We need a new engine for our family saloon: a water-cooled inline six running on petrol, complete from the fan to the clutch housing and ready to drop in. The old one is short of pull on hills, and the dealers want something they can look after with hand tools, meaning valve clearances and oil changes at least. Plan on 100,000 a year. I want 230 Nm, and 75 kW below 4,000 rpm, on ordinary petrol of about 80 octane. It has to sit in traffic at 40 °C without boiling, and take at least 4 litres of oil.

The bay gives you 1,120 mm from the front of the fan to the gearbox face, 620 mm of width and 900 mm of height, air cleaner included. Dry mass is 290 kg at most. The frame has two M10 mounts 364 mm apart, 80 mm above the crankshaft line. The gearbox stays: 90 mm spigot, four M10 bolts 128 mm apart across, 32 mm above and 56 mm below the shaft, a 16 mm shaft nose, and its face 174 mm behind the flywheel's clutch face. The clutch bolts on with six M8 on a 248 mm circle. Radiator hoses are 42 mm at the top and 38 mm at the bottom, the exhaust pipe is 44 mm, and the car is 6 volt. Metric threads throughout, please.

Works cost has to stay under $1,500 fully dressed, so every extra piece has to earn its place. We have iron and light-alloy foundries, press and forge shops, machining lines, heat treatment, welding, moulding, and tube and wire work. The usual motor-trade suppliers cover bearings, seals, fasteners, electrics and fuel equipment.

**Design reasoning**

## What 230 Nm and 80 octane ask for

Side valves can be expected to reach a mean pressure of about 7.8 bar. The swept volume is then 4π × 230 / 0.78 = 3,700 cm³. I take 84 × 111 mm, which gives 3.69 litres. At 3,650 rpm, 75 kW needs 196 Nm, or 6.7 bar, and the pistons average 13.5 m/s.

I size the crank train for 260 Nm and an assumed firing pressure of 40 bar: 5,542 mm² × 4 MPa = 22 kN on each piston.

Each clearance space is about 96 cm³: 83 in the head's pocket and 16 in the gasket window and round the piston's top land, less 3 for the valve heads. The ratio is 615 / 96 + 1 = 7.4, still to be proved on this fuel.

## Where cost and the engine bay decide the layout

| Choice | Taken | Alternative | Why it loses |
|---|---|---|---|
| Valves | In the block, under a flat head | Overhead, about 3.2 litres at 9 bar | Adds 12 pushrods, 12 rockers, their shaft and a cover |
| Main bearings | Four | Seven, which fit the same cylinder pitch | Three more bulkheads and caps, six more bolts |
| Cylinders | 84 × 111, barrels joined, 97 pitch | 96 × 85 with 10 mm of water between barrels, 118 pitch | About 1,124 mm long; the limit is 1,120 |
| Block metal | Iron | Aluminium with liners | Lighter, but 290 kg allows iron, which costs less |
| Air cleaner | Ahead of the carburettor, on an elbow | On top of it | 496 + 226 above the crankshaft and about 222 below: 944 mm high |
| | | Outboard of it | About 725 mm wide |

Manifolds, carburettor and fuel pump go on the valve side. Generator, starter, oil filter and coil go on the other, which keeps the width to 560 mm.

## A long crankshaft on four bearings

The mains are 60 mm and the crankpins 52 mm. The load on a rod shell is 22,000 / (52 × 20.5) = 21 MPa. A main bearing takes about three quarters of the nearest cylinder's load, and its groove leaves 23.5 mm of width: 16,600 / (60 × 23.5) = 12 MPa. Lead bronze on steel commonly carries 30 MPa or more, so it suits both.

With a 55.5 mm throw, pins and mains overlap by only (60 + 52) / 2 − 55.5 = 0.5 mm. Together with the long webs this leaves the shaft soft in twist, so the front pulley carries an iron ring on rubber as a damper. Bending fatigue at the web fillets has still to be worked out.

The middle caps are full blocks 57 mm deep. The end caps are shallower at the bearing and carry the sump's half-round seals. One flanged bearing holds the crankshaft endwise.

## Valves that a dealer can set

A silent chain on 23 and 46 teeth turns the camshaft at half speed. The lobes lift flat 30 mm tappets by 9 mm. The clearance is 0.35 mm, which leaves 8.65 mm at the valve, set by a screw and lock nut in each tappet.

The springs have 3.5 mm wire, a 25.5 mm mean diameter and 4.5 working coils, so their rate is about 20 N/mm. Squeezed 10 mm they press with 200 N when shut, and with 375 N at full lift.

A skew gear on the camshaft turns one upright shaft, which drives the oil pump below and the distributor above. This saves a second drive.

## Sealing and cooling joined barrels

Water runs along both sides of the barrels, but 13 mm of solid iron separates neighbouring bores. The pump feeds one jacket on the plain side and another round the valve seats. Both empty upwards into the head.

The head has 32 M10 bolts. At 25 kN each they press the gasket's 41,800 mm² with 19 MPa on average, against 4 MPa of gas.

One belt turns the fan, water pump and generator. The fan is 424 mm across and turns at 70 / 76 = 0.92 of crankshaft speed. I allow 200 N in each strand, so at most 400 N on a pulley.

The exhaust manifold grows about 293 × 12×10⁻⁶ × 400 = 1.4 mm from its middle to its end screws. Its holes are 10 mm for M8 screws and set 0.5 mm inward, so it can slide 1.5 mm. That leaves only 0.1 mm at an assumed temperature, so the end holes must become slots.

## Pieces for 100,000 engines a year

| Pieces | Material | Process and what it asks |
|---|---|---|
| Block, head, manifolds, pump body, clutch housing, water outlet | Cast iron | Cored sand casting, machined; core support and stock on joint faces |
| Bearing caps, flywheel, damper hub and ring, fan pulley, cam sprocket, impeller | Cast iron | Cast, then milled, turned or reamed; draft |
| Crankshaft, camshaft, rods and caps | Steel C45 | Forged, machined; draft and grinding stock |
| Intake and exhaust valves | 42CrMo4; stainless 420 | Forged, turned, ground; generous radius under the head |
| Pistons | Aluminium A356 | Gravity die cast, turned; tapered core |
| Piston pins, tappets, drive gear | 16MnCr5 | Cold formed (gear turned and hobbed), case-hardened, ground |
| Ring gear, crank sprocket, drive shaft | Steel C45 | Cut from tube or bar; teeth open at both ends for the hob |
| Valve guides | Cast iron | Turned from bar |
| Spring retainers | Sintered steel | Pressed; no undercuts |
| Valve springs | Spring steel | Coiled |
| Sump, covers, front plate, fan arms | Steel DC01 | Blanked, drawn, pierced; rounded corners and opening walls |
| Brackets, flat plates, tubes, lines | Mostly low-carbon steel | Stamped, cut or bent |
| Gaskets | Copper, cork, card | Blanked or die-cut |
| Damper rubber | NBR | Moulded |

Bearings, rings, seals, chain, belt, fasteners, oil pump, filter, carburettor, fuel pump, air cleaner, thermostat and electrical units are bought.

## Pistons in from below

1. Press plugs and camshaft bushes into the block. Fit camshaft, tappets, springs, guides, valves and locks, then the upright drive.
2. Join pistons and rods on the bench and push them up from the crankcase. The bores run down through the bulkheads to let them in.
3. Lay in the crankshaft. Fit rod caps, main caps, oil pump and sump.
4. Fit front plate, chain, cover and damper, then flywheel, clutch housing and its pan.
5. Fit tappet cover, head, plugs and water outlet.
6. Fit water pump, generator, belt and fan, then manifolds, fuel system, ignition, starter and oil filter.

## Check against the brief

| Target | Verdict |
|---|---|
| 230 Nm; 75 kW below 4,000 rpm | To be tested; needs 7.8 and 6.7 bar |
| 80 octane petrol | To be tested at 7.4 : 1 |
| Traffic at 40 °C | To be tested |
| 1,120 × 620 × 900 mm | Met: about 1,007 × 560 × 805, or 817 high over the coil's lead |
| 290 kg dry | Met: about 260 kg |
| 4 litres of oil | Met: 4.7 at the full mark |
| Mounts, gearbox, clutch, hoses, exhaust | Met at the sizes given |
| 6 volt, metric threads | Met |
| Hand-tool service | Oil change met: it leaves 0.2 of the 4.7 litres behind. Valve setting open, with the drawback below |
| 100,000 a year | Processes chosen for it; line rates to be tested |
| $1,500 | Not costed, so the parts list must be priced before release; side valves, four mains, iron, pressed covers and the shared drive serve it |

Weak spots:

- **Tappet access.** The exhaust manifold runs 22 mm in front of the tappet cover, so its four screws and the exhaust pipe must come off before the valves are set. A fuel pipe led straight up past the manifold would have to come off too, and petrol could then drip on hot iron. So the pipe leaves the pump forwards, goes round the manifold's front end, more than 30 mm clear of it, and passes under the air cleaner to the carburettor. There it can stay on. Whether dealers can live with removing the manifold is a question for the buyer, not yet answered; if they can't, it must be moved clear of the cover.
- **Oil change.** The plug sits in the sump's rear wall, where nothing hangs below the pan. If the floor fell away from it, about 1 litre would stay behind on level ground, so the floor falls 29 mm towards the plug. The oil below the plug's hole is then a wedge of about 1,080 mm² seen from the side and 185 mm wide on average: 0.2 litres. The strainer has 14.5 mm of room under its front edge and 24 mm under its rear edge.
- **Bore cooling.** The iron between neighbouring bores has no water in it and will run hottest. Its temperature at full load, and how far the bores distort, must be worked out.
- **Head gasket.** Only 3.5 mm of copper separates each end chamber from its nearest bolt hole, and 3.9 mm separates a chamber from the distributor drive's passage. The 19 MPa is only an average: the pressure on these bridges has to be calculated, and if it can't seat solid copper, a softer gasket is needed.
- **Damper.** Its rubber has to be tuned on a running engine.

design.py (build123d, millimetres) builds the pieces and their assembly, and ends with product, the parts list, where each made piece names the folder of its shop programs. Its other words: bodies: what moves as one, the first standing still; joins: how the copies of a body hold; joints: a tree, each at 0 in the pose drawn; holds_by: the pair that keeps a setting, or hand, or load; loops: pins that close a linkage; couples: gears, screws, belts and cables; followers: pushed along until they touch; springs: their two ends; cables: drawn only; order: each copy with the way it comes from, and how far; show: about six seconds of the product at work; stands: false if it is held, hung or bolted down; comes_out: pulls right out; part_of: the larger machine; in_place: wound, tied or threaded where it sits; yearly: how many are made in a year; spec: the ratings, loads, sizes and flows of such a product. Part 1 of 4:

FILE: design.py
"""Inline six side-valve car engine, 3.7 litres. Crankshaft along x, fan in front at -x, valves on the +y side."""
from functools import cache
from math import acos, asin, atan2, cos, degrees, hypot, pi, radians, sin, sqrt, tan
from typing import NamedTuple

from build123d import *


X, Y, Z, ORIGIN = Vector(1, 0, 0), Vector(0, 1, 0), Vector(0, 0, 1), (0, 0, 0)
CUT, KEEP = Mode.SUBTRACT, Mode.INTERSECT
PITCH = {3: 0.5, 6: 1, 8: 1.25, 10: 1.5, 12: 1.75, 14: 1.25, 20: 2.5}
HEXAGON = {6: (10, 4), 8: (13, 5.3), 10: (16, 6.4), 12: (18, 7.5), 20: (30, 12.5)}  # ISO 4017 heads
SHEET, CORK, SQUEEZE, PAPER = 1.5, 2, 0.3, 0.5
FIT, SLIP, PRESS = 0.04, 0.02, 0.05  # on a diameter: running clearance, clearance of a keyed hub, interference
TIGHT = 0.09  # interference of cup plugs and bushes; bushes are drawn at the bore that they have once pressed in
FORGE_DRAFT = 3.5

# Crank train
BORE, THROW, ROD, CROWN, SKIRT, SLIPPER = 84, 55.5, 178, 50.5, 36, 18
CEILING = 116  # of the crankcase, where the bores end
SKIRT_PLAY, LAND_PLAY = 0.15, 0.6  # on the diameter, for the piston's growth when hot
TANG_X, TANG_D, DOWEL_L, DOWEL_SEAT, MAIN_DOWEL, BELL_DOWEL = 7, 4, 10, 5.5, 15, 14
SPACING, LENGTH, FRONT, REAR = 97, 596, -14, 622
DECK, LEFT, RIGHT, RAIL, WALL = THROW + ROD + CROWN, -66, 114, 130, 6
BORE_DEPTH = DECK - CEILING + CROWN + SLIPPER + 1.5  # on through the bulkheads, to let the pistons in from below
CYLINDERS = [LENGTH / 2 + SPACING * (i - 2.5) for i in range(6)]
GAPS = [x + SPACING / 2 for x in CYLINDERS[:-1]]
MAINS = [CYLINDERS[0] - SPACING / 2, GAPS[1], GAPS[3], CYLINDERS[-1] + SPACING / 2]
FIRES = [0, 480, 240, 600, 120, 360]  # crank angles: order 1-5-3-6-2-4
POSE = 60
MAIN_D, MAIN_BORE, MAIN_GAP, BULKHEAD, MAIN_BOLT_Y, CAP_EAR = 60, 64, 33, 28, 57, 22
CAP_DEPTH, SPOT_D, SPOT_DEPTH, OIL_PUMP_SCREWS = 57, 24, 2, (-26, 26)
PIN_D, BIG_END, PIN_GAP, ROD_W, ROD_BOLT_Y, ROD_BOSS, ROD_EAR, ROD_OIL_D = 52, 55, 32, 28, 33, 15, 26, 4
BIG_END_W, PIN_COLLAR = PIN_GAP - 0.2, 32.5  # the crankpin's collars locate the rod
FILLET = 5.5  # crankpin fillets take the radius of the long-reach tool
MAIN_FILLET, SHELL_MARGIN = 3, 0.25  # each shell ends short of its journal's fillets
BALANCE_R, BALANCE_AT, BALANCE_TURN = 63, 17, -19  # counterweights of the two long webs, from the middle throws; the last grams are drilled out in balancing
THRUST_R, NOSE_D, NOSE_END = 41, 36, -108
FLANGE_D, FLANGE_X, SPIGOT_D, CRANK_END, PILOT_D = 110, (626, 638), 50, 646, 22
WRIST_D, WRIST_BORE, WRIST_L, WRIST_FIT, BUSH_D, CLIP_X, CLIP_D, CLIP_W = 22, 14, 70, 0.02, 25, 35.1, 23, 1.1
RINGS, RING_ROOT, RING_PLAY = [(44, 2.4), (38, 2.4), (30, 4), (22, 4)], 38.2, 0.05  # lower face above the pin, height
KEY_W, KEY_DEPTH, KEY_TOP, CRANK_KEYS, KEY_L = 10, 5, 3.3, (-28, -80), 20
SADDLE_R, REAR_SEAL_D, REAR_SEAL_W = 72, 76, 10

# Valve train
CAM_Y, CAM_Z, CAM_D, CAM_BORE, CAM_NECK, CAM_NOSE = 70, 105, 52, 55, 24.6, 24
CAM_JOURNALS = [(FRONT, 17), (GAPS[1] - 11, GAPS[1] + 11), (GAPS[4] - 11, GAPS[4] + 11), (578, 593)]
CAM_BUSH_W, CAM_BUSHES = 15, [MAINS[0], GAPS[1], GAPS[4], sum(CAM_JOURNALS[3]) / 2]
CAM_END, CAM_THREAD, CAM_KEY, CAM_KEY_X = -47, 20, (5, 3, 12), -28  # key: width, depth, length
BASE_R, NOSE_R, LOBE_LIFT, LOBE_HALF, LOBE_W, LASH = 16, 5, 9, 88, 14, 0.35
RAMP, RAMP_R = 23, 21  # a ramp at each foot of a lobe takes up the clearance, and sets the valve down gently
ECCENTRIC_R, ECCENTRICITY = 20, 3
VALVES = [(x + 22 * side, "intake" if side * (-1) ** i > 0 else "exhaust", i) for i, x in enumerate(CYLINDERS) for side in (-1, 1)]
VALVE_D, PEAK = {"intake": 38, "exhaust": 34}, {"intake": 480, "exhaust": 240}
VALVE_L, STEM_D, LOCK, LOCK_R, MARGIN = 112, 8.7, (4, 11), (7, 5.5, 3.4), 1.5
STEM_PLAY = {"intake": 0.07, "exhaust": 0.12}  # in the loose guide, which closes as it is pressed in
VALVE_Z = DECK + MARGIN - VALVE_L
TAPPET_D, TAPPET_L, TAPPET_HEX, TAPPET_FLATS, GUIDE_D, GUIDE_L, GUIDE_FIT = 30, 41, 5, 24, 14, 46, 0.06
GALLERY_FLOOR, CHEST = 133, (156, 218)
PORT_Z, PORT_D, PORT_FLANGE, PORT_BOLTS = 246, 28, 20, [MAINS[0] - 2, *GAPS, MAINS[3] + 2]
SPRING_D, SPRING_WIRE, SPRING_COILS, SPRING_FREE, SPRING_SEAT = 29, 3.5, 4.5, 46.5, 8
SPRING_L = CHEST[1] - VALVE_Z - SPRING_SEAT
CHAIN_MODULE, CHAIN_TEETH, CHAIN_SHIFT, CHAIN_FLANK, CHAIN_X = 3, 23, -1, 25, (-39, -25)
CHAIN_TIP = CHAIN_MODULE * CHAIN_TEETH / 2  # the teeth of both sprockets are shifted inward, and end at the chain's pitch line
SKEW_MODULE, SKEW_TEETH, SKEW_W, SKEW_HUB, SKEW_HUB_D, BACKLASH = 1.25, 16, 12, 8, 18, 0.25
SKEW_R = SKEW_MODULE * SKEW_TEETH / cos(pi / 4) / 2
DRIVE_X, DRIVE_Y, DRIVE_D, DRIVE_Z, TONGUE, TONGUE_PLAY = MAINS[2], CAM_Y - 2 * SKEW_R, 10, (-126, 350), (4, 10), 2.5
DRIVE_PIN_Z = CAM_Z - SKEW_W / 2 - SKEW_HUB / 2
OIL_Y, OIL_Z, OIL_D = -61, 138, 24  # the gallery is wide enough to drill from both ends
CROSS_Z, CROSS_PLUG = 142, 12  # the cross drilling from the gallery to the third camshaft bush

# Head
GASKET, HEAD_H, CHAMBER_H, PLUG_SEAT, PLUG_Y, PLUG_WELL = 1.5, 49, 10.5, 22, 50, 30
HEAD_Z = DECK + GASKET
TOP = HEAD_Z + HEAD_H
PLUGS = [x + dx for x, dx in zip(CYLINDERS, (0, 12, 15, -15, -12, 0))]
STATIONS = [10, *GAPS, LENGTH - 10]
HEAD_BOLTS = ([(x, -54) for x in CYLINDERS] + [(x, y) for x in STATIONS for y in (-32, 32) if x != DRIVE_X or y < 0]
              + [(x, 102) for x in STATIONS + CYLINDERS])
WATER_HOLES = [(x, -52) for x in GAPS]
SEAT_WATER = [(x, 102) for x, kind, i in VALVES if kind == "exhaust" and i]  # the first exhaust seat lies next to the inlet
CORE_PLUG_D, CORE_PLUG_Z = 41, 245
WATER_DRAIN = Vector(GAPS[0], -70, 168)  # at the floor of the jacket, behind the generator
OUTLET_X, OUTLET_D, OUTLET_BOLT, OUTLET_FLANGE, THERMOSTAT_D = 77, 38, 39, 9, 48
DISTRIBUTOR_BOLT, DISTRIBUTOR_PILOT, SENDER = (DRIVE_X, 72), 24, (471, 29)

# Front end and belt
PLATE_T, COVER_DEPTH, SEAL_D, HUB_D = 4, 34, 72, 50
FRONT_SEAT, THRUST_X = FRONT - PAPER, FRONT - PLATE_T
COVER_X = FRONT_SEAT - PLATE_T - PAPER
BELT_X, BELT_W, BELT_H = -108, 13, 8
PUMP_Z, PUMP_FACE, PUMP_NOSE, PUMP_BORE, PUMP_SHAFT, PUMP_FIT = 232, -65, -108, 30, 16, 0.035
PUMP_SEAL_X, PUMP_SEAL_L = PUMP_NOSE + 32, 14
PUMP_ROOM, IMPELLER_PIN_X, PUMP_BOLTS = 82, -29, [(-42, 38), (42, 38), (-30, -46)]
GEN_Y, GEN_Z, GEN_R, GEN_X = -177, 207, 60, (-68, 120)
GEN_PIVOT, GEN_EAR, GEN_PAD_Y, GEN_PAD_Z, GEN_PAD_X = (-140, 118), (-150, 287), -94, 118, (4, 92)
CRANK_PULLEY, FAN_PULLEY, GEN_PULLEY = 70, 76, 42
FAN_X, FAN_R, FAN_T, FAN_ARMS = -151, 212, 2, (-15, 45)
FAN_PCD = 40

# Rear end and pans
RING_MODULE, RING_TEETH, RING_BORE, RING_X, FLYWHEEL_D, FLYWHEEL_X = 2.5, 116, 265.6, (632, 646), 280, 662
FLYWHEEL_BOLTS = [(41 * cos(k * pi / 3), 41 * sin(k * pi / 3)) for k in range(6)]
BELL_R, BELL_END, BELL_FLANGE, BELL_BOSS, BELL_SLOPE, BELL_LIP = 184, 836, 12, 56, 13, -46
BELL_TOP_BOLTS, BELL_SIDE_BOLTS = [(-46, 186), (46, 186)], [(-172, 12), (172, 12)]
GEARBOX_BOLTS = [(y, z) for y in (-64, 64) for z in (-56, 32)]
DUST_PLANE = Plane((REAR, 0, BELL_LIP), X.rotate(Axis.Y, BELL_SLOPE), Z.rotate(Axis.Y, BELL_SLOPE))
CLUTCH_NOTCH = SADDLE_R + 11
DUST_BOLTS = [(u, s * v) for u, v in ((26, 185), (124, 130)) for s in (-1, 1)]
STARTER_Y, STARTER_Z, STARTER_PILOT, STARTER_BOLTS = -152, 102, 82.5, [(30, 44), (-30, -44)]
PAN_X, PAN_Z, END_SEAL = (FRONT + 0.5, REAR - 2.5), SQUEEZE - CORK, 7
ARCH_R = SADDLE_R + 0.8 * END_SEAL  # the pan squeezes its end seals by a fifth
PAN_BOLTS = [(sum(PAN_X) / 2 + 90 * i, y) for i in range(-3, 4) for y in (-121, 121)]
DRAIN, DRAIN_D, DRAIN_SEAT = (40, -198), 14, 32
LIFT = 222  # crankshaft above the floor

# Fittings
FILTER_X, FILTER_Y, FILTER_Z = 290, -136, 26
FILTER_BOLTS = (FILTER_X - 70, FILTER_X + 70)
COIL_X, COIL_Y, COIL_SCREWS, COIL_Z, COIL_BOLTS, COIL_PLATE = 402, -102, (365, 439), 66, [(430, 12), (430, 34)], 3
FILLER_AT, FILLER_WAY, FILLER_D, FILLER_L = Vector(205, -121, 62), Z.rotate(Axis.X, 17), 38.1, 228
FILLER_BORE, FILLER_SEAT = 38, 12
DIPSTICK_AT, DIPSTICK_WAY, DIPSTICK_D = Vector(361, -112, 50), Z.rotate(Axis.X, 8), 4
SERIAL = Plane((301, -97, 91), X, -Y.rotate(Axis.X, -24))
SERIAL_SIZE, SERIAL_T, SERIAL_SCREWS = (102, 52), 1, [(u, v) for u in (-46, 46) for v in (-21, 21)]
FEED_AT, RETURN_AT, LINE_D, UNION_STUD = Vector(382, -85, OIL_Z), Vector(FILTER_X, -118, 30), 8, 12
CARB_X, CARB_Y, CARB_Z, CARB_BOLT, CLEANER_X, CLEANER_Z, STAY_X, STAY_Y = 280, 182, 350, 40, 57, 357, 32, 98
CARB_BORE, VENTURI, EXHAUST_BORE = 40, 34, 44
FUEL_X, FUEL_PAD, FUEL_BOLT = GAPS[0], 122, 42
OUTLET_SEAT, CARB_SEAT, FUEL_SEAT = TOP + PAPER, CARB_Z - PAPER, FUEL_PAD + PAPER
CHEST_BOLTS, CHEST_Z, CHEST_POST = GAPS[::2], sum(CHEST) / 2, 124


class Holes(NamedTuple):
    """Equal holes: drilled, reamed or tapped, from each place along way."""
    kind: str
    d: float
    depth: float
    way: Vector
    places: list
    sink: float = 0


# Sketches and features
PLANES = {"x": (Plane.YZ, X), "y": (Plane.XZ, Y), "z": (Plane.XY, Z)}


def outline(*corners):
    """A face through corners (u, v) or (u, v, radius)."""
    if sum(a[0] * b[1] - a[1] * b[0] for a, b in zip(corners, corners[1:] + corners[:1])) < 0:
        corners = corners[::-1]
    face = Face(Wire.make_polygon([c[:2] for c in corners]))
    for u, v, r in (c for c in corners if len(c) == 3):
        face = face.fillet_2d(r, [face.vertices().sort_by_distance((u, v, 0))[0]])
    return face


def rect(u0, u1, v0, v1, r=0):
    return outline(*[(u, v, r) if r else (u, v) for u, v in ((u0, v0), (u1, v0), (u1, v1), (u0, v1))])


def disc(u, v, r):
    return Face(Wire.make_circle(r, Plane((u, v, 0))))


def hull(*circles):
    """The face inside a string drawn anticlockwise round circles (u, v, r)."""
    pairs = list(zip(circles, circles[1:] + circles[:1]))
    turns = [atan2(b[1] - a[1], b[0] - a[0]) - acos((a[2] - b[2]) / hypot(b[0] - a[0], b[1] - a[1])) for a, b in pairs]
    on = lambda c, t: (c[0] + c[2] * cos(t), c[1] + c[2] * sin(t))
    edges = []
    for (a, b), t, after in zip(pairs, turns, turns[1:] + turns[:1]):
        edges += [Edge.make_line(on(a, t), on(b, t)), Edge.make_three_point_arc(on(b, t), on(b, t + (after - t) % (2 * pi) / 2), on(b, after))]
    return Face(Wire(edges))


def teeth(module, count, helix=0, shift=0, flank=20, flare=0):
    """An involute wheel with a tooth on the u axis; flare widens each side of a tooth's foot."""
    r, alpha = module * count / cos(radians(helix)) / 2, atan2(tan(radians(flank)), cos(radians(helix)))
    base, root, tip = r * cos(alpha), r + (shift - 1.25) * module, r + (shift + 1) * module
    involute = lambda a: tan(a) - a
    half = lambda s: (pi / 2 + 2 * shift * tan(radians(flank))) / count - BACKLASH / r / 2 + involute(alpha) - involute(acos(min(base / s, 1)))
    on = lambda s, t: (s * cos(t), s * sin(t))
    steps, foot, edges = (max(base, root), r + shift * module / 2, tip), half(root) + flare / root, []
    for t in (2 * pi * k / count for k in range(count)):
        up, down = [on(s, t - half(s)) for s in steps], [on(s, t + half(s)) for s in steps[::-1]]
        feet = on(root, t - foot), on(root, t + foot)
        edges += [Edge.make_three_point_arc(*up), Edge.make_line(up[-1], down[0]), Edge.make_three_point_arc(*down),
                  Edge.make_line(feet[1], on(root, t + 2 * pi / count - foot))]
        if base > root:
            edges += [Edge.make_line(feet[0], up[0]), Edge.make_line(down[-1], feet[1])]
    return Face(Wire(edges))


def prism(face, axis, start, end, mode=Mode.ADD, draft=0):
    """Extrudes a face drawn in (y, z), (x, z) or (x, y) along axis x, y or z."""
    plane, way = PLANES[axis]
    extrude(Pos(way * start) * plane.location * face, abs(end - start), way * (1 if end > start else -1), taper=draft, mode=mode)


def pegs(places, way, d, length, mode=Mode.ADD, end_d=None):
    make = (lambda p: Solid.make_cone(d / 2, end_d / 2, length, p)) if end_d else (lambda p: Solid.make_cylinder(d / 2, length, p))
    add([make(Plane(Vector(p), z_dir=way)) for p in places], mode=mode)


def nut(place, way, across, length):
    extrude(Plane(Vector(place), z_dir=way).location * outline(*[(across / sqrt(3) * cos(k * pi / 3), across / sqrt(3) * sin(k * pi / 3)) for k in range(6)]), length)


def turned(profile, way=X, at=ORIGIN, mode=Mode.ADD, angle=360):
    """Revolves corners (along, radius[, fillet]) about the line through at."""
    side = Y if abs(way.Y) < 0.9 else X
    revolve(Plane(Vector(at), way, way.cross(side)).location * outline(*profile), Axis(at, way), angle, mode=mode)


def pipe(points, d, bend, mode=Mode.ADD):
    with BuildLine() as path:
        FilletPolyline(*points, radius=bend)
    sweep(Plane(Vector(points[0]), z_dir=Vector(points[1]) - Vector(points[0])).location * disc(0, 0, d / 2), path.wire(), mode=mode)


def drills(table):
    """The room that each hole takes, with the drill's point."""
    for h in table:
        core = (h.d - PITCH[h.d]) / 2 if h.kind == "tap" else h.d / 2
        deep = h.depth + (3 * PITCH[h.d] if h.kind == "tap" else 0)
        mouth = [(0, h.sink / 2), ((h.sink - h.d) / 2, h.d / 2)] if h.sink else [(0, h.d / 2)]
        thread = [(h.depth, h.d / 2), (h.depth, core)] if h.kind == "tap" else []
        tool = Solid.revolve(outline((0, 0), *mouth, *thread, (deep, core), (deep + core * tan(radians(31)), 0)), 360, Axis.X).rotate(Axis.Y, -90)
        yield from (Plane(Vector(p), z_dir=h.way).location * tool for p in h.places)


def drill(table):
    add(list(drills(table)), mode=CUT)


def machined(body, cores, holes):
    with BuildPart() as casting:
        add(body)
        for core in cores:
            add(core, mode=CUT)
        drill(holes)
    return casting.part


def bush(bore, outside, length, way=X, angle=360):
    with BuildPart() as part:
        turned([(0, bore / 2), (length, bore / 2), (length, outside / 2), (0, outside / 2)], way, angle=angle)
    return part.part


def plate(face, holes, thickness):
    """A flat blank with holes (u, v, d) or window faces."""
    with BuildPart() as part:
        with BuildSketch():
            add(face)
            add([disc(h[0], h[1], h[2] / 2) if isinstance(h, tuple) else h for h in holes], mode=CUT)
        extrude(amount=thickness)
    return part.part


def pressing(form, trim, holes=(), t=SHEET):
    """The sheet between form(0), the die, and form(t), the punch, trimmed and pierced along z."""
    with BuildPart() as part:
        add(form(0))
        add(form(t), mode=CUT)
        prism(trim, "z", -300, 100, KEEP)
        for u, v, d in holes:
            pegs([(u, v, -300)], Z, d, 400, CUT)
    return part.part


def tray(face, depth, inset, bottom_r, flange_r, t=SHEET):
    """A drawn hollow under a wide flange whose upper face is z = 0."""
    box = face.bounding_box()
    prism(face, "z", 0, inset - depth)
    fillet(edges().group_by(Axis.Z)[0], bottom_r - inset)
    prism(rect(box.min.X - 70, box.max.X + 70, box.min.Y - 70, box.max.Y + 70), "z", inset - t, 20)
    fillet(faces().filter_by(Plane.XY).sort_by(Axis.Z)[1].inner_wires()[0].edges(), flange_r + inset)


# Block
def chain_case(grow):
    return hull((0, 0, 50 + grow), (CAM_Y, CAM_Z, 76 + grow))


COVER_BOLTS = ([(61 * cos(radians(a)), 61 * sin(radians(a))) for a in (240, 300)] + [(-49, 42), (102, 14)]
               + [(CAM_Y + 87 * cos(radians(a)), CAM_Z + 87 * sin(radians(a))) for a in (-45, 0, 50, 100, 155)])
THRUST_BOLTS = [(CAM_Y, CAM_Z - 38), (CAM_Y, CAM_Z + 38)]


def pump_pad():
    return hull((-42, 38, 10), (-6, -2, 44), (-30, -46, 10), (0, 0, 48), (42, 38, 10))


def deck_plan(inset=0):
    return rect(inset, LENGTH - inset, LEFT + inset, RIGHT - inset, 10 - inset)


def port_face():
    return rect(PORT_BOLTS[0] - 10, PORT_BOLTS[-1] + 10, PORT_Z - PORT_FLANGE, PORT_Z + PORT_FLANGE, 8)


def oval(bolt, ear, middle):
    """A flange for two bolts on the u axis."""
    return hull((-bolt, 0, ear), (0, -1, middle), (bolt, 0, ear), (0, 1, middle))


def tang(bore):
    """Where a shell's tang lies in the joint face of its housing."""
    return Vector(TANG_X, bore / 2 + 1, 0)

@cache
def block_body():
    with BuildPart() as block:
        prism(outline((-114, 0), (-111, 38, 60), (-96, 80, 80), (-68, 122), (-52, 158), (-52, 204), (RIGHT, 204), (RIGHT, 0)), "x", FRONT, REAR)
        prism(outline((LENGTH, 210), (LENGTH, 186, 12), (REAR + 1, 186), (REAR + 1, 210)), "y", -70, RAIL, CUT)
        with BuildPart():
            prism(deck_plan(), "z", 196, DECK)
            prism(outline((-52, 196), (LEFT, 210), (LEFT, 196)), "x", 0, LENGTH, CUT)
        prism(rect(0, LENGTH, RIGHT - 22, RIGHT), "z", 196, PORT_Z)
        prism(port_face(), "y", RIGHT - 22, RIGHT)
        prism(rect(566, LENGTH, LEFT, 0, 10), "z", 130, 210)
        prism(outline((-RAIL, 0), (-RAIL, 20, 8), (RAIL, 20, 8), (RAIL, 0)), "x", FRONT, REAR)
        pegs([(FRONT, OIL_Y, OIL_Z)], X, OIL_D + 2 * WALL, REAR - FRONT)
        prism(chain_case(20), "x", FRONT, FRONT + 16)
        prism(Pos(0, PUMP_Z) * pump_pad(), "x", FRONT, 4)
        prism(disc(0, 0, BELL_R), "x", REAR - BELL_FLANGE, REAR)
        prism(disc(STARTER_Y, STARTER_Z, 65), "x", REAR - BELL_FLANGE, REAR)
        pegs([(LENGTH - 6, y, z) for y, z in BELL_TOP_BOLTS], X, 26, REAR - LENGTH + 6)
        split(bisect_by=Plane.XY)
        # Bosses and pads of the left side
        pegs([(x, LEFT + 3, CORE_PLUG_Z) for x in GAPS], -Y, 66, 10, end_d=58)
        pegs([(x, LEFT + 1, 265) for x in (30, LENGTH - 30)], -Y, 22, 4, end_d=19)
        prism(rect(64, 156, 262, 280, 3), "y", LEFT + 1, LEFT - 3)
        prism(rect(GEN_PAD_X[0] - 16, GEN_PAD_X[1] + 16, GEN_PAD_Z - 16, GEN_PAD_Z + 16, 6), "y", -64, GEN_PAD_Y)
        for x in (65, LENGTH - 65):
            prism(outline((x - 42, 31), (x - 26, 42, 20), (x + 26, 42, 20), (x + 42, 31)), "y", -105, -122)
            pegs([(x, -108, 28)], -Y, 20, 11, end_d=16)
        prism(outline((14, 72), (14, 82), (48, 84, 6), (48, 66), (41, 66), (41, 74, 2)), "y", -92, -112)
        pegs([(304, -60, 131)], -Y, 34, 21, end_d=30)
        extrude(SERIAL.location * rect(-54, 54, -29, 29, 3), -11)
        pegs([FILLER_AT], -FILLER_WAY, 62, 40)
        prism(rect(FILLER_AT.X - 27, FILLER_AT.X + 27, -122, -110), "z", 18, 26)  # joins that boss to the pan rail
        pegs([DIPSTICK_AT], -DIPSTICK_WAY, 18, 30)
        pegs([FEED_AT], Y, 22, 12)
        pegs([RETURN_AT], Y, 24, 12)
        pegs([WATER_DRAIN], Y, 26, 20)
        prism(rect(WATER_DRAIN.X - 12, WATER_DRAIN.X + 12, OIL_Z, WATER_DRAIN.Z), "y", OIL_Y, -50)  # joins that boss to the gallery
        pegs([(x, RIGHT - 1, CHEST_Z) for x in CHEST_BOLTS], Y, 18, CHEST_POST - RIGHT + 1)
        prism(rect(-40, 34, 50, 174, 12), "x", REAR - 22, REAR, CUT)
        prism(rect(FUEL_X - 54, FUEL_X + 54, CAM_Z - 18, CAM_Z + 18, 12), "y", RIGHT - 1, FUEL_PAD)
    return block.part

@cache
def block_cores():
    """Crankcase, water jackets, valve chest and ports."""
    barrels = [(x, 0, 48) for x in CYLINDERS]
    with BuildPart() as crankcase:
        bay = outline((-107, -8), (-104, 37, 55), (-90, 76, 75), (-65, CEILING, 6), (40, CEILING), (50, GALLERY_FLOOR, 4), (107, GALLERY_FLOOR, 6), (107, -8))
        for a, b in zip(MAINS, MAINS[1:]):
            prism(bay, "x", a + BULKHEAD / 2, b - BULKHEAD / 2)
        prism(hull((CAM_Y, CAM_Z, 34), (CAM_Y + 20, CAM_Z + 24, 30)), "x", *CAM_JOURNALS[2], CUT)
        prism(rect(8, CAM_Y, CAM_Z - SKEW_W / 2 - SKEW_HUB - 1, CAM_Z + SKEW_W / 2 + 1), "x", DRIVE_X - 20, DRIVE_X + 20)
        pegs(barrels, Z, BORE - 5, DECK - 40)
        pegs([FILLER_AT - FILLER_WAY * 30], X + Y, 20, 40)
        pegs([(FUEL_X + s * FUEL_BOLT, RIGHT, CAM_Z) for s in (-1, 1)], -Y, 18, 16, CUT)
    with BuildPart() as jacket:  # the barrels are joined; the pump feeds one jacket on their left and one round the valve seats
        prism(outline((-60, 274, 4), (-60, 213, 4), (-46, 200, 4), (-46, 162, 4), (-26, 162), (-26, 274)), "x", WALL, LENGTH - WALL)
        pegs(barrels, Z, BORE + 2 * WALL, DECK, CUT)
        pegs([(x, y, 250) for x, y in HEAD_BOLTS if y < 0], Z, 22, 30, CUT)
        pegs([(0, y, PUMP_Z + z) for y, z in PUMP_BOLTS], X, 18, 12, CUT)
        pegs([(x, -56, CORE_PLUG_Z) for x in GAPS], -Y, CORE_PLUG_D - 5, 25)
    with BuildPart() as seats:
        prism(outline((28, 230), (CAM_Y, 230), (CAM_Y, 252), (RIGHT - WALL, 252), (RIGHT - WALL, 274), (28, 274)), "x", WALL, LENGTH - WALL)
        pegs(barrels, Z, BORE + 2 * WALL, DECK, CUT)
        pegs([(x, y, 250) for x, y in HEAD_BOLTS if y > 0] + [(DRIVE_X, DRIVE_Y, 0)], Z, 24, DECK, CUT)
        pegs([(0, y, PUMP_Z + z) for y, z in PUMP_BOLTS], X, 18, 12, CUT)
        for x, _, _ in VALVES:
            pegs([(x, CAM_Y, 0)], Z, PORT_D + 11, DECK, CUT)
            pegs([(x, CAM_Y, PORT_Z)], Y, PORT_D + 11, RIGHT, CUT)
        pegs([(FRONT - 8, 30, PUMP_Z + 4)], X, 20, 36)
        pegs([(x, y, 270) for x, y in SEAT_WATER], Z, 10, 22)
    with BuildPart() as chest:
        prism(rect(10, LENGTH - 10, *CHEST, 8), "y", 24, RIGHT + 8)
        pegs(barrels, Z, BORE + 2 * WALL, DECK, CUT)
        pegs([(x, 20, CHEST_Z) for x in CHEST_BOLTS], Y, 18, CHEST_POST, CUT)
    with BuildPart() as ports:
        for x, _, _ in VALVES:
            pipe([(x, CAM_Y, DECK + 8), (x, CAM_Y, PORT_Z), (x, RIGHT + 8, PORT_Z)], PORT_D, 16)
    return crankcase.part, jacket.part, chest.part, ports.part, seats.part


def toward(y, z):
    return Vector(0, y, z).normalized()


def cam_feed(main, bush_x):
    """The drilling from a main bearing to a camshaft bush."""
    start, end = X * main + toward(CAM_Y, CAM_Z) * 30, Vector(bush_x, CAM_Y, CAM_Z) - toward(CAM_Y, CAM_Z) * 25
    return Holes("drill", 6, (end - start).length, (end - start).normalized(), [start])


SIDE_HOLES = Holes("drill", 9, BELL_FLANGE + 2, -X, [(REAR, y, z) for y, z in BELL_SIDE_BOLTS])
BLOCK_HOLES = [
    Holes("drill", TANG_D, 3.5, Z, [X * x + tang(MAIN_BORE) for x in MAINS]),
    Holes("ream", BORE, BORE_DEPTH, -Z, [(x, 0, DECK) for x in CYLINDERS], BORE + 1.5),
    Holes("ream", MAIN_BORE, REAR - FRONT + 2, X, [(FRONT, 0, 0)]),
    Holes("ream", REAR_SEAL_D, REAR_SEAL_W, -X, [(REAR, 0, 0)]),
    Holes("ream", CAM_BORE, REAR - FRONT + 2, X, [(FRONT, CAM_Y, CAM_Z)]),
    Holes("ream", OIL_D, 322, X, [(FRONT, OIL_Y, OIL_Z)]),
    Holes("ream", OIL_D, 322, -X, [(REAR, OIL_Y, OIL_Z)]),
    Holes("drill", 8, 112, toward(OIL_Y, OIL_Z), [Vector(x, 0, 0) + toward(OIL_Y, OIL_Z) * 30 for x in MAINS]),
    *[cam_feed(MAINS[k], CAM_BUSHES[k]) for k in (0, 1, 3)],
    # The third bush is fed from above, and shuts the mouth of its riser; the cross drilling runs between two bores
    Holes("drill", 6, 80, toward(CAM_Y, CAM_Z), [Vector(CAM_BUSHES[2], CAM_Y, CAM_Z) - toward(CAM_Y, CAM_Z) * 35]),
    Holes("ream", CROSS_PLUG, 10, -Y, [(CAM_BUSHES[2], RIGHT, CROSS_Z)]),
    Holes("drill", 10, RIGHT - 28, -Y, [(CAM_BUSHES[2], RIGHT, CROSS_Z)]),
    Holes("drill", 6, 82, -Y, [(CAM_BUSHES[2], 28, CROSS_Z)]),
    Holes("drill", 6, 42, X.rotate(Axis.Y, -35), [(MAINS[3] - BULKHEAD / 2 - 2, CAM_Y, 57)]),  # drains the room behind the camshaft
    Holes("drill", 8, 94, Z, [(DRIVE_X, -DRIVE_Y, 0)]),
    Holes("ream", DRIVE_D, 130, Z, [(DRIVE_X, DRIVE_Y, 0)]),
    Holes("ream", DRIVE_D, 30, Z, [(DRIVE_X, DRIVE_Y, 128)]),
    Holes("drill", 12, 68, -Z, [(DRIVE_X, DRIVE_Y, DECK)]),
    Holes("ream", TAPPET_D, 27, Z, [(x, CAM_Y, GALLERY_FLOOR - 2) for x, _, _ in VALVES]),
    Holes("drill", 12, 26, Z, [(x, 98, GALLERY_FLOOR - 2) for x, _, _ in VALVES[::4] + VALVES[-1:]]),
    Holes("ream", GUIDE_D, 32, Z, [(x, CAM_Y, CHEST[1]) for x, _, _ in VALVES]),
    *[Holes("drill", 30, 8, -Z, [(x, CAM_Y, DECK) for x, k, _ in VALVES if k == kind], d) for kind, d in VALVE_D.items()],
    Holes("drill", 12, 11, -Z, [(x, y, DECK) for x, y in WATER_HOLES]),
    Holes("drill", 22, 24, X, [(FRONT, -30, PUMP_Z)]),
    Holes("ream", CORE_PLUG_D, 13, Y, [(x, LEFT - 7, CORE_PLUG_Z) for x in GAPS]),
    Holes("ream", FILLER_BORE, 26, -FILLER_WAY, [FILLER_AT]),
    Holes("drill", 4.2, 56, -DIPSTICK_WAY, [DIPSTICK_AT]),
    Holes("tap", 3, 6, -SERIAL.z_dir, [SERIAL.from_local_coords(p) for p in SERIAL_SCREWS]),
    Holes("drill", 20, 17, -Y, [(FUEL_X, FUEL_PAD, CAM_Z)]),
    Holes("ream", STARTER_PILOT, 13, X, [(REAR - BELL_FLANGE, STARTER_Y, STARTER_Z)]),
    *[Holes(kind, d, depth, Z, [(x, s * MAIN_BOLT_Y, 0) for x in MAINS for s in (-1, 1)]) for kind, d, depth in (("tap", 12, 26), ("ream", MAIN_DOWEL, DOWEL_SEAT))],
    Holes("ream", BELL_DOWEL, DOWEL_SEAT, -X, SIDE_HOLES.places),
    Holes("tap", 10, 22, -Z, [(x, y, DECK) for x, y in HEAD_BOLTS]),
    Holes("tap", 10, 18, -X, [(REAR, y, z) for y, z in BELL_TOP_BOLTS]),
    Holes("tap", 10, 15, X, [(REAR - BELL_FLANGE, STARTER_Y + y, STARTER_Z + z) for y, z in STARTER_BOLTS]),
    Holes("tap", 10, 18, Y, [FEED_AT, RETURN_AT]),
    Holes("tap", 10, 22, Y, [WATER_DRAIN]),
    Holes("tap", 8, 11, Z, [(x, y, 0) for x, y in PAN_BOLTS]),
    Holes("tap", 8, 14, X, [(FRONT, y, z) for y, z in COVER_BOLTS + THRUST_BOLTS if z > 0]),
    Holes("tap", 8, 16, X, [(FRONT, y, PUMP_Z + z) for y, z in PUMP_BOLTS]),
    Holes("tap", 8, 14, -Y, [(x, RIGHT, PORT_Z) for x in PORT_BOLTS] + [(x, CHEST_POST, CHEST_Z) for x in CHEST_BOLTS]),
    Holes("tap", 8, 14, -Y, [(FUEL_X + s * FUEL_BOLT, FUEL_PAD, CAM_Z) for s in (-1, 1)]),
    Holes("tap", 8, 14, Y, [(x, GEN_PAD_Y, GEN_PAD_Z) for x in GEN_PAD_X]),
]


def make_block():
    return machined(block_body(), block_cores(), [SIDE_HOLES, *BLOCK_HOLES])


CAP_SEATS = {"middle": None, "front": (FRONT - MAINS[0], -13.5), "rear": (13.5, REAR - MAINS[3])}
CAP_BOLTS = [Y * s * MAIN_BOLT_Y for s in (-1, 1)]


def cap_outline(which, stock=0):
    """The middle caps bear the most, and are full blocks; the end caps have spot-faced ears, inside the pan's arches."""
    if which == "middle":
        return rect(-68, 68, -CAP_DEPTH - stock, stock)
    ear = -CAP_EAR - SPOT_DEPTH
    return outline((-68, stock), (-68, ear, 2), (-43, ear), (-30, -48, 26), (30, -48, 26), (43, ear), (68, ear, 2), (68, stock))


def cover_bosses():
    """Keep the chain cover's two lowest bolt holes blind."""
    for y, z in (bolt for bolt in COVER_BOLTS if bolt[1] < 0):
        prism(hull((y, z, 9), (0.75 * y, 0.75 * z, 9)), "x", CAP_SEATS["front"][1], 4, draft=1)


def cap_body(which):
    seat = CAP_SEATS[which]
    with BuildPart() as cap:
        if seat:
            for end in (-BULKHEAD / 2, BULKHEAD / 2):
                prism(cap_outline(which, 1), "x", min(seat, key=abs), end, draft=1)
            pegs([p - Z * CAP_EAR for p in CAP_BOLTS], -Z, SPOT_D, SPOT_DEPTH, CUT)
            prism(disc(0, 0, SADDLE_R), "x", *seat)
            split(bisect_by=Plane.XY, keep=Keep.BOTTOM)
        else:
            prism(cap_outline(which), "x", -BULKHEAD / 2, BULKHEAD / 2)
        if which == "front":
            cover_bosses()
    return cap.part


def cap_holes(which):
    own = {"middle": [Holes("ream", 11, CAP_DEPTH + 1, -Z, [(0, s * DRIVE_Y, 0) for s in (-1, 1)]), Holes("tap", 8, 14, Z, [(0, y, -CAP_DEPTH) for y in OIL_PUMP_SCREWS])],
           "front": [Holes("tap", 8, 14, X, [(FRONT - MAINS[0], y, z) for y, z in COVER_BOLTS if z < 0]),
                     Holes("drill", 10, 20, (X - Z).normalized(), [(FRONT - MAINS[0] - 4, 0, -38)])],  # drains the chain case
           "rear": [Holes("ream", REAR_SEAL_D, REAR_SEAL_W, -X, [(REAR - MAINS[3], 0, 0)]),
                    Holes("drill", 8, 36, -Z.rotate(Axis.Y, 18), [(18.5, 0, -30)])]}  # drains the room in front of the seal
    grip = CAP_EAR if CAP_SEATS[which] else CAP_DEPTH
    return [Holes("drill", TANG_D, 3.5, -Z, [tang(MAIN_BORE).rotate(Axis.X, 180)]), Holes("ream", MAIN_BORE, 60, X, [(-24, 0, 0)]),
            Holes("drill", 12.5, grip + 1, -Z, CAP_BOLTS), Holes("ream", MAIN_DOWEL, DOWEL_SEAT, -Z, CAP_BOLTS), *own[which]]


def make_main_cap(which="middle"):
    return machined(cap_body(which), [], cap_holes(which))


# Head
def chamber(x):
    return hull((x, 6, 30), (x + 22, CAM_Y, 22), (x - 22, CAM_Y, 22))


@cache
def head_body():
    with BuildPart() as head:
        prism(deck_plan(), "z", 0, HEAD_H)
        fillet(head.edges().group_by(Axis.Z)[-1], 5)
        pegs([(x, y, HEAD_H - 12) for x, y in HEAD_BOLTS if y < -50], Z, 18, 12, end_d=23)
        for x in (111, 510):
            prism(outline((x - 11, 2), (x + 11, 2), (x + 14, 18), (x - 14, 18)), "y", LEFT + 1, LEFT - 6)
        for x in CYLINDERS:
            prism(chamber(x), "z", -4, CHAMBER_H, CUT)
        fillet([e for e in head.edges().filter_by_position(Axis.Z, CHAMBER_H, CHAMBER_H) if e.center().Y > -40], 3)
        pegs([(x, PLUG_Y, PLUG_SEAT) for x in PLUGS], Z, PLUG_WELL, HEAD_H - PLUG_SEAT, CUT, end_d=PLUG_WELL + 3)
    return head.part


@cache
def head_cores():
    """The water jacket."""
    with BuildPart() as jacket:
        prism(deck_plan(WALL), "z", CHAMBER_H + 7, HEAD_H - WALL)
        pegs([(x, y, 0) for x, y in HEAD_BOLTS + [DISTRIBUTOR_BOLT, (STAY_X, STAY_Y)]], Z, 21, HEAD_H, CUT)
        pegs([(x, PLUG_Y, 0) for x in PLUGS] + [(DRIVE_X, DRIVE_Y, 0)], Z, 42, HEAD_H, CUT)
        pegs([(OUTLET_X + s * OUTLET_BOLT, 0, 0) for s in (-1, 1)], Z, 18, HEAD_H, CUT)
        for x in (*FILTER_BOLTS, COIL_BOLTS[0][0]):
            prism(rect(x - 10, x + 10, LEFT, LEFT + 24), "z", 0, HEAD_H, CUT)
        prism(rect(SENDER[0] - 11, SENDER[0] + 11, LEFT, LEFT + 13), "z", 0, HEAD_H, CUT)
        pegs([(OUTLET_X, 0, 30)], Z, OUTLET_D, 27)
        pegs([(x, y, -8) for x, y in SEAT_WATER], Z, 10, 30)
        pegs([(x, y, -8) for x, y in WATER_HOLES], Z, 14, 30)
    return [jacket.part]


HEAD_HOLES = [
    Holes("drill", 11, HEAD_H + 1, -Z, [(x, y, HEAD_H) for x, y in HEAD_BOLTS]),
    Holes("drill", 12, HEAD_H + 1, -Z, [(DRIVE_X, DRIVE_Y, HEAD_H)]),
    Holes("ream", DISTRIBUTOR_PILOT, 12, -Z, [(DRIVE_X, DRIVE_Y, HEAD_H)]),
    Holes("tap", 14, 14, -Z, [(x, PLUG_Y, PLUG_SEAT) for x in PLUGS]),  # M14 x 1.25 spark plug seats
    Holes("tap", 8, 16, -Z, [(x, y, HEAD_H) for x, y in (DISTRIBUTOR_BOLT, (STAY_X, STAY_Y), (OUTLET_X - OUTLET_BOLT, 0), (OUTLET_X + OUTLET_BOLT, 0))]),
    Holes("tap", 8, 15, Y, [(x, LEFT, FILTER_Z) for x in FILTER_BOLTS] + [(x, LEFT, z) for x, z in COIL_BOLTS]),
    Holes("tap", 12, 17, Y, [(SENDER[0], LEFT, SENDER[1])]),
]


def make_head():
    return machined(head_body(), head_cores(), HEAD_HOLES)


def head_gasket_blank():
    windows = [(disc(x, 0, BORE / 2 + 1) + chamber(x)).face() for x in CYLINDERS]
    return deck_plan(), [*[(x, y, 11) for x, y in HEAD_BOLTS], *[(x, y, 12) for x, y in WATER_HOLES + [(DRIVE_X, DRIVE_Y)]], *[(x, y, 10) for x, y in SEAT_WATER], *windows]


def make_head_gasket():
    return plate(*head_gasket_blank(), GASKET)


# Crankshaft and camshaft: drop forgings, parted along z
def cheeks(x0, x1, ridges, low, high):
    """Side view of a forged web, thickest at the height where each of its journals parts."""
    side = lambda x, ridge, way: [(x + way * tan(radians(FORGE_DRAFT)) * abs(z - ridge), z) for z in (low, ridge, high)]
    return side(x0, ridges[0], 1) + side(x1, ridges[1], -1)[::-1]


def web(face, x0, x1, ridges=(0, 0)):
    box = face.bounding_box()
    with BuildPart() as part:
        prism(face, "x", x0 - 1, x1 + 1)
        prism(outline(*cheeks(x0, x1, ridges, box.min.Y - 1, box.max.Y + 1)), "y", -150, 150, KEEP)
    return part.part


def swing(r, angle):
    """(y, z) of a point that has turned by angle about +x from straight up."""
    return -r * sin(radians(angle)), r * cos(radians(angle))


THROWS = [90 - fire for fire in FIRES]
CRANKPINS = [swing(THROW, a) for a in THROWS]
JOURNALS = [(FRONT - 2, MAINS[0] + MAIN_GAP / 2), *[(x - MAIN_GAP / 2, x + MAIN_GAP / 2) for x in MAINS[1:3]], (MAINS[3] - MAIN_GAP / 2, FLANGE_X[0])]
COLLARS = [THRUST_R if x == MAINS[1] else 35.5 for x in MAINS]

def crank_webs():
    """(outline, from, to, ridges) of the nine webs."""
    webs = []
    for i, (x, a, pin) in enumerate(zip(CYLINDERS, THROWS, CRANKPINS)):
        weight = [(*swing(60, a + 180 + t), 20) for t in range(-54, 55, 27)]
        face = hull((*pin, 33), *weight) if i in (0, 5) else hull((*pin, 33), (0, 0, 43))
        near = PIN_GAP / 2 + 0.5
        if i % 2:
            webs.append((face, x + near, JOURNALS[i // 2 + 1][0] - 0.5, (pin[1], 0)))
            continue
        webs.append((face, JOURNALS[i // 2][1] + 0.5, x - near, (0, pin[1])))
        other = CRANKPINS[i + 1]
        lobes = sorted([(*pin, 33), (*other, 33), (*swing(BALANCE_AT, THROWS[2] + BALANCE_TURN), BALANCE_R)], key=lambda c: atan2(c[1], c[0]))
        webs.append((hull((*pin, 33), *weight) if i == 2 else hull(*lobes), x + near, CYLINDERS[i + 1] - near, (pin[1], other[1])))
    return webs


def journal(x0, x1, d, collar, radius, front=True):
    """A journal between two collars that run into the webs."""
    r = (d - FIT) / 2
    start = [(x0 - 4, 0), (x0 - 4, collar), (x0, collar), (x0, r, radius)] if front else [(x0, 0), (x0, r)]
    return [*start, (x1, r, radius), (x1, collar), (x1 + 4, collar), (x1 + 4, 0)]


def oil_way(i):
    """The passage from crankpin i to its main journal, drilled from both ends."""
    pin = Vector(0, *CRANKPINS[i]).normalized()
    start, end = Vector(CYLINDERS[i], 0, 0) + pin * (THROW + PIN_D / 2), Vector(MAINS[(i + 1) // 2], 0, 0) - pin * MAIN_D / 2
    way = (end - start).normalized()
    return [Holes("drill", 6, (end - start).length / 2 + 5, way * s, [mouth - way * s * 4]) for mouth, s in ((start, 1), (end, -1))]


CRANK_NOSE = [(NOSE_END, 0), (NOSE_END, NOSE_D / 2 - 1), (NOSE_END + 1, (NOSE_D - SLIP) / 2), (JOURNALS[0][0], (NOSE_D - SLIP) / 2), (JOURNALS[0][0], 0)]
CRANK_FLANGE = [(CRANK_END, 0), (CRANK_END, (SPIGOT_D - SLIP) / 2), (FLANGE_X[1], (SPIGOT_D - SLIP) / 2), (FLANGE_X[1], FLANGE_D / 2), (FLANGE_X[0], FLANGE_D / 2), (FLANGE_X[0], 0)]
CRANK_HOLES = [
    *[half for i in range(6) for half in oil_way(i)],
    Holes("tap", 20, 40, X, [(NOSE_END, 0, 0)]),
    Holes("ream", PILOT_D, 22, -X, [(CRANK_END, 0, 0)]),
    Holes("tap", 10, 15, -X, [(FLANGE_X[1], y, z) for y, z in FLYWHEEL_BOLTS]),
]


def slot(x, length, width):
    return hull((x - (length - width) / 2, 0, width / 2), (x + (length - width) / 2, 0, width / 2))

def make_crankshaft():
    with BuildPart() as crank:
        add([web(*w) for w in crank_webs()])
        for x, pin in zip(CYLINDERS, CRANKPINS):
            turned(journal(x - PIN_GAP / 2, x + PIN_GAP / 2, PIN_D, PIN_COLLAR, FILLET), at=(0, *pin))
        for i, (ends, collar) in enumerate(zip(JOURNALS, COLLARS)):
            turned(journal(*ends, MAIN_D, collar, MAIN_FILLET, i > 0))
        turned(CRANK_NOSE)
        turned(CRANK_FLANGE)
        for x in CRANK_KEYS:
            prism(slot(x, KEY_L, KEY_W), "y", NOSE_D / 2 - KEY_DEPTH, NOSE_D, CUT)
        drill(CRANK_HOLES)
    return crank.part


NOSE_AT = BASE_R + LOBE_LIFT - NOSE_R
RAMP_END = LOBE_HALF - RAMP
RAMP_TO_NOSE, RAMP_NORMAL = Vector(swing(NOSE_AT, 0)) + swing(RAMP_R - BASE_R, LOBE_HALF), Vector(swing(1, RAMP_END))
FLANK_R = RAMP_R + (RAMP_TO_NOSE.length**2 - (RAMP_R - NOSE_R)**2) / (2 * (RAMP_R - NOSE_R - RAMP_TO_NOSE.dot(RAMP_NORMAL)))
FLANK_END = Y.get_angle(RAMP_TO_NOSE + RAMP_NORMAL * (FLANK_R - RAMP_R))
LOBES = [(POSE - FIRES[i] - PEAK[kind]) / 2 for _, kind, i in VALVES]


def lobe_arcs(angle):
    """(centre, radius, from, to) of ramp, flank, nose, flank, ramp and base circle."""
    ramp = lambda s: swing(BASE_R - RAMP_R, angle + s * LOBE_HALF)
    flank = lambda s: tuple(Vector(ramp(s)) + swing(RAMP_R - FLANK_R, angle + s * RAMP_END))[:2]
    ends = [angle + a for a in (-LOBE_HALF, -RAMP_END, -FLANK_END, FLANK_END, RAMP_END, LOBE_HALF, 360 - LOBE_HALF)]
    return list(zip((ramp(-1), flank(-1), swing(NOSE_AT, angle), flank(1), ramp(1), (0, 0)), (RAMP_R, FLANK_R, NOSE_R, FLANK_R, RAMP_R, BASE_R), ends, ends[1:]))


def lobe(angle, grow=0):
    return Face(Wire([Edge.make_three_point_arc(*[Vector(c) + Vector(swing(r + grow, t)) for t in (a, (a + b) / 2, b)]) for c, r, a, b in lobe_arcs(angle)]))


def tappet_lift(angle):
    return next(c[1] + r for c, r, a, b in lobe_arcs(angle) if -a % 360 <= b - a) - BASE_R


def cam_webs(grow=0):
    """(outline, from, to) of journals, lobes, fuel pump eccentric and gear blank."""
    return [*[(disc(0, 0, (CAM_D - FIT) / 2 + grow), a - 4 * (a == FRONT), b) for a, b in CAM_JOURNALS],
            *[(lobe(a, grow), x - LOBE_W / 2, x + LOBE_W / 2) for (x, _, _), a in zip(VALVES, LOBES)],
            (disc(0, ECCENTRICITY, ECCENTRIC_R + grow), FUEL_X - LOBE_W / 2, FUEL_X + LOBE_W / 2),
            (disc(0, 0, SKEW_R + SKEW_MODULE + grow), DRIVE_X - SKEW_W / 2, DRIVE_X + SKEW_W / 2)]


def skew_teeth():
    """Right-handed 45 degree teeth along z, from z = 0."""
    return Solid.extrude_linear_with_rotation(teeth(SKEW_MODULE, SKEW_TEETH, 45), ORIGIN, Z * SKEW_W, degrees(SKEW_W / SKEW_R))


CAM_SHOULDER = CHAIN_X[0] + 3
CAM_COLLAR, CAM_COLLAR_X = 28, THRUST_X - 0.2  # the sprocket is drawn against it, which leaves the thrust plate its end play
CAM_STUB = [(CAM_END, 0), (CAM_END, CAM_THREAD / 2 - 1), (CAM_END + 1, CAM_THREAD / 2), (CAM_SHOULDER, CAM_THREAD / 2), (CAM_SHOULDER, (CAM_NOSE - SLIP) / 2),
            (CAM_COLLAR_X, (CAM_NOSE - SLIP) / 2), (CAM_COLLAR_X, CAM_COLLAR / 2), (FRONT, CAM_COLLAR / 2), (FRONT, 0)]


def make_camshaft():
    with BuildPart() as cam:
        *webs, blank = cam_webs()
        add([web(*w) for w in webs])
        prism(disc(0, 0, CAM_D), "x", FRONT - 5, FRONT, CUT)
        add(Plane.YZ.offset(blank[1]).location * skew_teeth())
        pegs([(FRONT, 0, 0)], X, CAM_NECK, CAM_JOURNALS[-1][0] + 4 - FRONT)
        turned(CAM_STUB)
        prism(slot(CAM_KEY_X, CAM_KEY[2], CAM_KEY[0]), "y", CAM_NOSE / 2 - CAM_KEY[1], CAM_NOSE, CUT)
    return cam.part


DRIVE_PIN = [Holes("drill", 3, 22, X, [(-10, 0, DRIVE_PIN_Z - CAM_Z)])]


def make_drive_gear():
    with BuildPart() as gear:
        add(Pos(0, 0, -SKEW_W / 2) * skew_teeth())
        pegs([(0, 0, -SKEW_W / 2)], -Z, SKEW_HUB_D, SKEW_HUB)
        pegs([(0, 0, -20)], Z, DRIVE_D, 40, CUT)
        drill(DRIVE_PIN)
    return gear.part


def make_drive_shaft():
    """Turns the oil pump below and the distributor above, by a tongue at each end."""
    low, high = (z - CAM_Z for z in DRIVE_Z)
    with BuildPart() as shaft:
        pegs([(0, 0, low)], Z, DRIVE_D - FIT, high - low)
        for z in (low, high - TONGUE[1]):
            for s in (-1, 1):
                prism(rect(s * TONGUE[0] / 2, s * DRIVE_D, -DRIVE_D, DRIVE_D), "z", z, z + TONGUE[1], CUT)
        drill(DRIVE_PIN)
    return shaft.part


# Rods and pistons
def big_end():
    """The forged half ring with its two bolt bosses, on the +z side."""
    for x in (-1, 1):
        prism(disc(0, 0, 37), "x", 0, x * BIG_END_W / 2, draft=5)
    pegs([(0, s * ROD_BOLT_Y, 0) for s in (-1, 1)], Z, ROD_BOSS, ROD_EAR)


def rod_forging():
    with BuildPart() as rod:
        big_end()
        for x in (-1, 1):
            prism(disc(0, ROD, 18), "x", 0, x * ROD_W / 2, draft=5)
            prism(outline((-27, 20), (-14, 48, 40), (-11, ROD), (11, ROD), (14, 48, 40), (27, 20)), "x", 0, x * 9, draft=5)
        for x in (-1, 1):
            prism(hull((0, 52, 9), (0, ROD - 28, 6.5)), "x", x * 9, x * 2.5, CUT, draft=8)
        split(bisect_by=Plane.XY)
    return rod.part


def rod_cap_forging():
    with BuildPart() as cap:
        big_end()
        split(bisect_by=Plane.XY)
    return cap.part


BIG_END_BORE = [Holes("ream", BIG_END, BIG_END_W / 2 + 1, X * s, [(-s * BIG_END_W / 2, 0, 0)], PIN_D + 2 * FILLET) for s in (1, -1)]
ROD_TANG = Holes("drill", TANG_D, 3.5, Z, [tang(BIG_END)])
ROD_BOLTS = [(0, s * ROD_BOLT_Y, 0) for s in (-1, 1)]
# All six rods are alike, and their caps are located and held by fitted screws without nuts
ROD_HOLES = [ROD_TANG, *BIG_END_BORE, Holes("ream", BUSH_D, ROD_W + 2, X, [(-ROD_W / 2, 0, ROD)]), Holes("ream", 8, DOWEL_SEAT, Z, ROD_BOLTS),
             Holes("tap", 8, ROD_EAR - DOWEL_SEAT + 3, Z, [Z * DOWEL_SEAT + p for p in ROD_BOLTS]), Holes("drill", ROD_OIL_D, 8, -Z, [(0, 0, ROD + 19)])]
ROD_CAP_HOLES = [ROD_TANG, *BIG_END_BORE, Holes("ream", 8, ROD_EAR + 1, Z, ROD_BOLTS)]


def make_rod():
    return machined(rod_forging(), [], ROD_HOLES)


def make_rod_cap():
    with BuildPart() as cap:
        add(rod_cap_forging())
        for s in (-1, 1):
            prism(rect(s * (ROD_BOLT_Y - ROD_BOSS / 2), s * BORE, ROD_EAR, BORE), "x", -ROD_W, ROD_W, CUT)
        drill(ROD_CAP_HOLES)
    return cap.part


def piston_core():
    with BuildPart() as core:
        turned([(-SKIRT - 4, 0), (-SKIRT - 4, 38), (10, 36.5), (20, 32.5), (CROWN - 8, 31.5, 6), (CROWN - 8, 0)], Z)
        for s in (-1, 1):
            with BuildPart(mode=CUT):
                prism(hull((0, 0, 16), (0, 70, 19)), "x", s * (ROD_W / 2 - 2), s * 45)
                split(bisect_by=Plane((s * (ROD_W / 2 + 0.8), 0, 16), z_dir=(s, 0, 0.025)))
            prism(outline((s * 26, -SKIRT - 4), (s * 30, -SLIPPER, 4), (s * 48, -SLIPPER), (s * 48, -SKIRT - 4)), "y", -48, 48)
    return core.part


SKIRT_R, LAND_R = (BORE - SKIRT_PLAY) / 2, (BORE - LAND_PLAY) / 2
PISTON_HOLES = [Holes("ream", WRIST_D, BORE + 2, X, [(-BORE / 2, 0, 0)]),
                *[Holes("drill", 3, 8, -Y * s, [(0, s * RING_ROOT, z + h / 2) for z, h in RINGS[2:]]) for s in (-1, 1)]]  # drain the oil rings


def make_piston():
    grooves = [c for z, h in RINGS[::-1] for c in ((z, LAND_R), (z, RING_ROOT), (z + h + RING_PLAY, RING_ROOT), (z + h + RING_PLAY, LAND_R))]
    with BuildPart() as piston:
        turned([(-SKIRT, 0), (-SKIRT, SKIRT_R), (RINGS[-1][0], SKIRT_R), *grooves[1:], (CROWN, LAND_R), (CROWN, 0)], Z)
        add(piston_core(), mode=CUT)
        drill(PISTON_HOLES)
        for s in (-1, 1):
            pegs([(s * CLIP_X, 0, 0)], X * s, CLIP_D, CLIP_W, CUT)
    return piston.part


def pin_profile(grow=0):
    r, half = (WRIST_D - WRIST_FIT) / 2 + grow, WRIST_L / 2
    return [(-half, WRIST_BORE / 2), (-half, r - 0.5 - grow), (0.5 + grow - half, r), (half - 0.5 - grow, r), (half, r - 0.5 - grow), (half, WRIST_BORE / 2)]


def make_piston_pin():
    return revolved(pin_profile())


def open_ring(bore, outside, height, gap):
    with BuildPart() as ring:
        add(bush(bore, outside, height, Z))
        prism(rect(-gap / 2, gap / 2, -outside, 0), "z", 0, height, CUT)
    return ring.part


def make_shell(bore, outside, width):
    """A half bearing on the +z side with its locating tang; the mains have an oil groove and oil holes."""
    with BuildPart() as shell:
        r, w, main = bore / 2, width / 2, bore == MAIN_D
        turned([(-w, r), *[(-1.5, r), (-1.5, r + 0.8), (1.5, r + 0.8), (1.5, r)] * main, (w, r), (w, outside / 2), (-w, outside / 2)], angle=180)
        pegs([tang(outside)], Z, TANG_D - 0.1, 3)
        for way in [toward(OIL_Y, OIL_Z), toward(CAM_Y, CAM_Z)] * main:
            pegs([ORIGIN], way, 6, outside, CUT)
    return shell.part


def make_thrust_shell():
    w, b, r = MAIN_GAP / 2 - 0.08, BULKHEAD / 2, MAIN_FILLET + SHELL_MARGIN
    with BuildPart() as shell:
        add(make_shell(MAIN_D, MAIN_BORE, MAIN_GAP - 2 * r - 1))
        for way in (1, -1):
            turned([(way * x, *rest) for x, *rest in [(w - r - 1, MAIN_D / 2), (w, MAIN_D / 2, r), (w, THRUST_R), (b, THRUST_R), (b, MAIN_BORE / 2), (w - r - 1, MAIN_BORE / 2)]], angle=180)
    return shell.part


def make_rod_bush():
    with BuildPart() as part:
        add(bush(WRIST_D + WRIST_FIT, BUSH_D + TIGHT, ROD_W))
        pegs([X * ROD_W / 2], Z, ROD_OIL_D, BUSH_D, CUT)
    return part.part


def make_cam_bush():
    with BuildPart() as part:
        add(Pos(-CAM_BUSH_W / 2, 0, 0) * bush(CAM_D, CAM_BORE + TIGHT, CAM_BUSH_W))
        pegs([ORIGIN], -toward(CAM_Y, CAM_Z), 6, CAM_BORE, CUT)
    return part.part
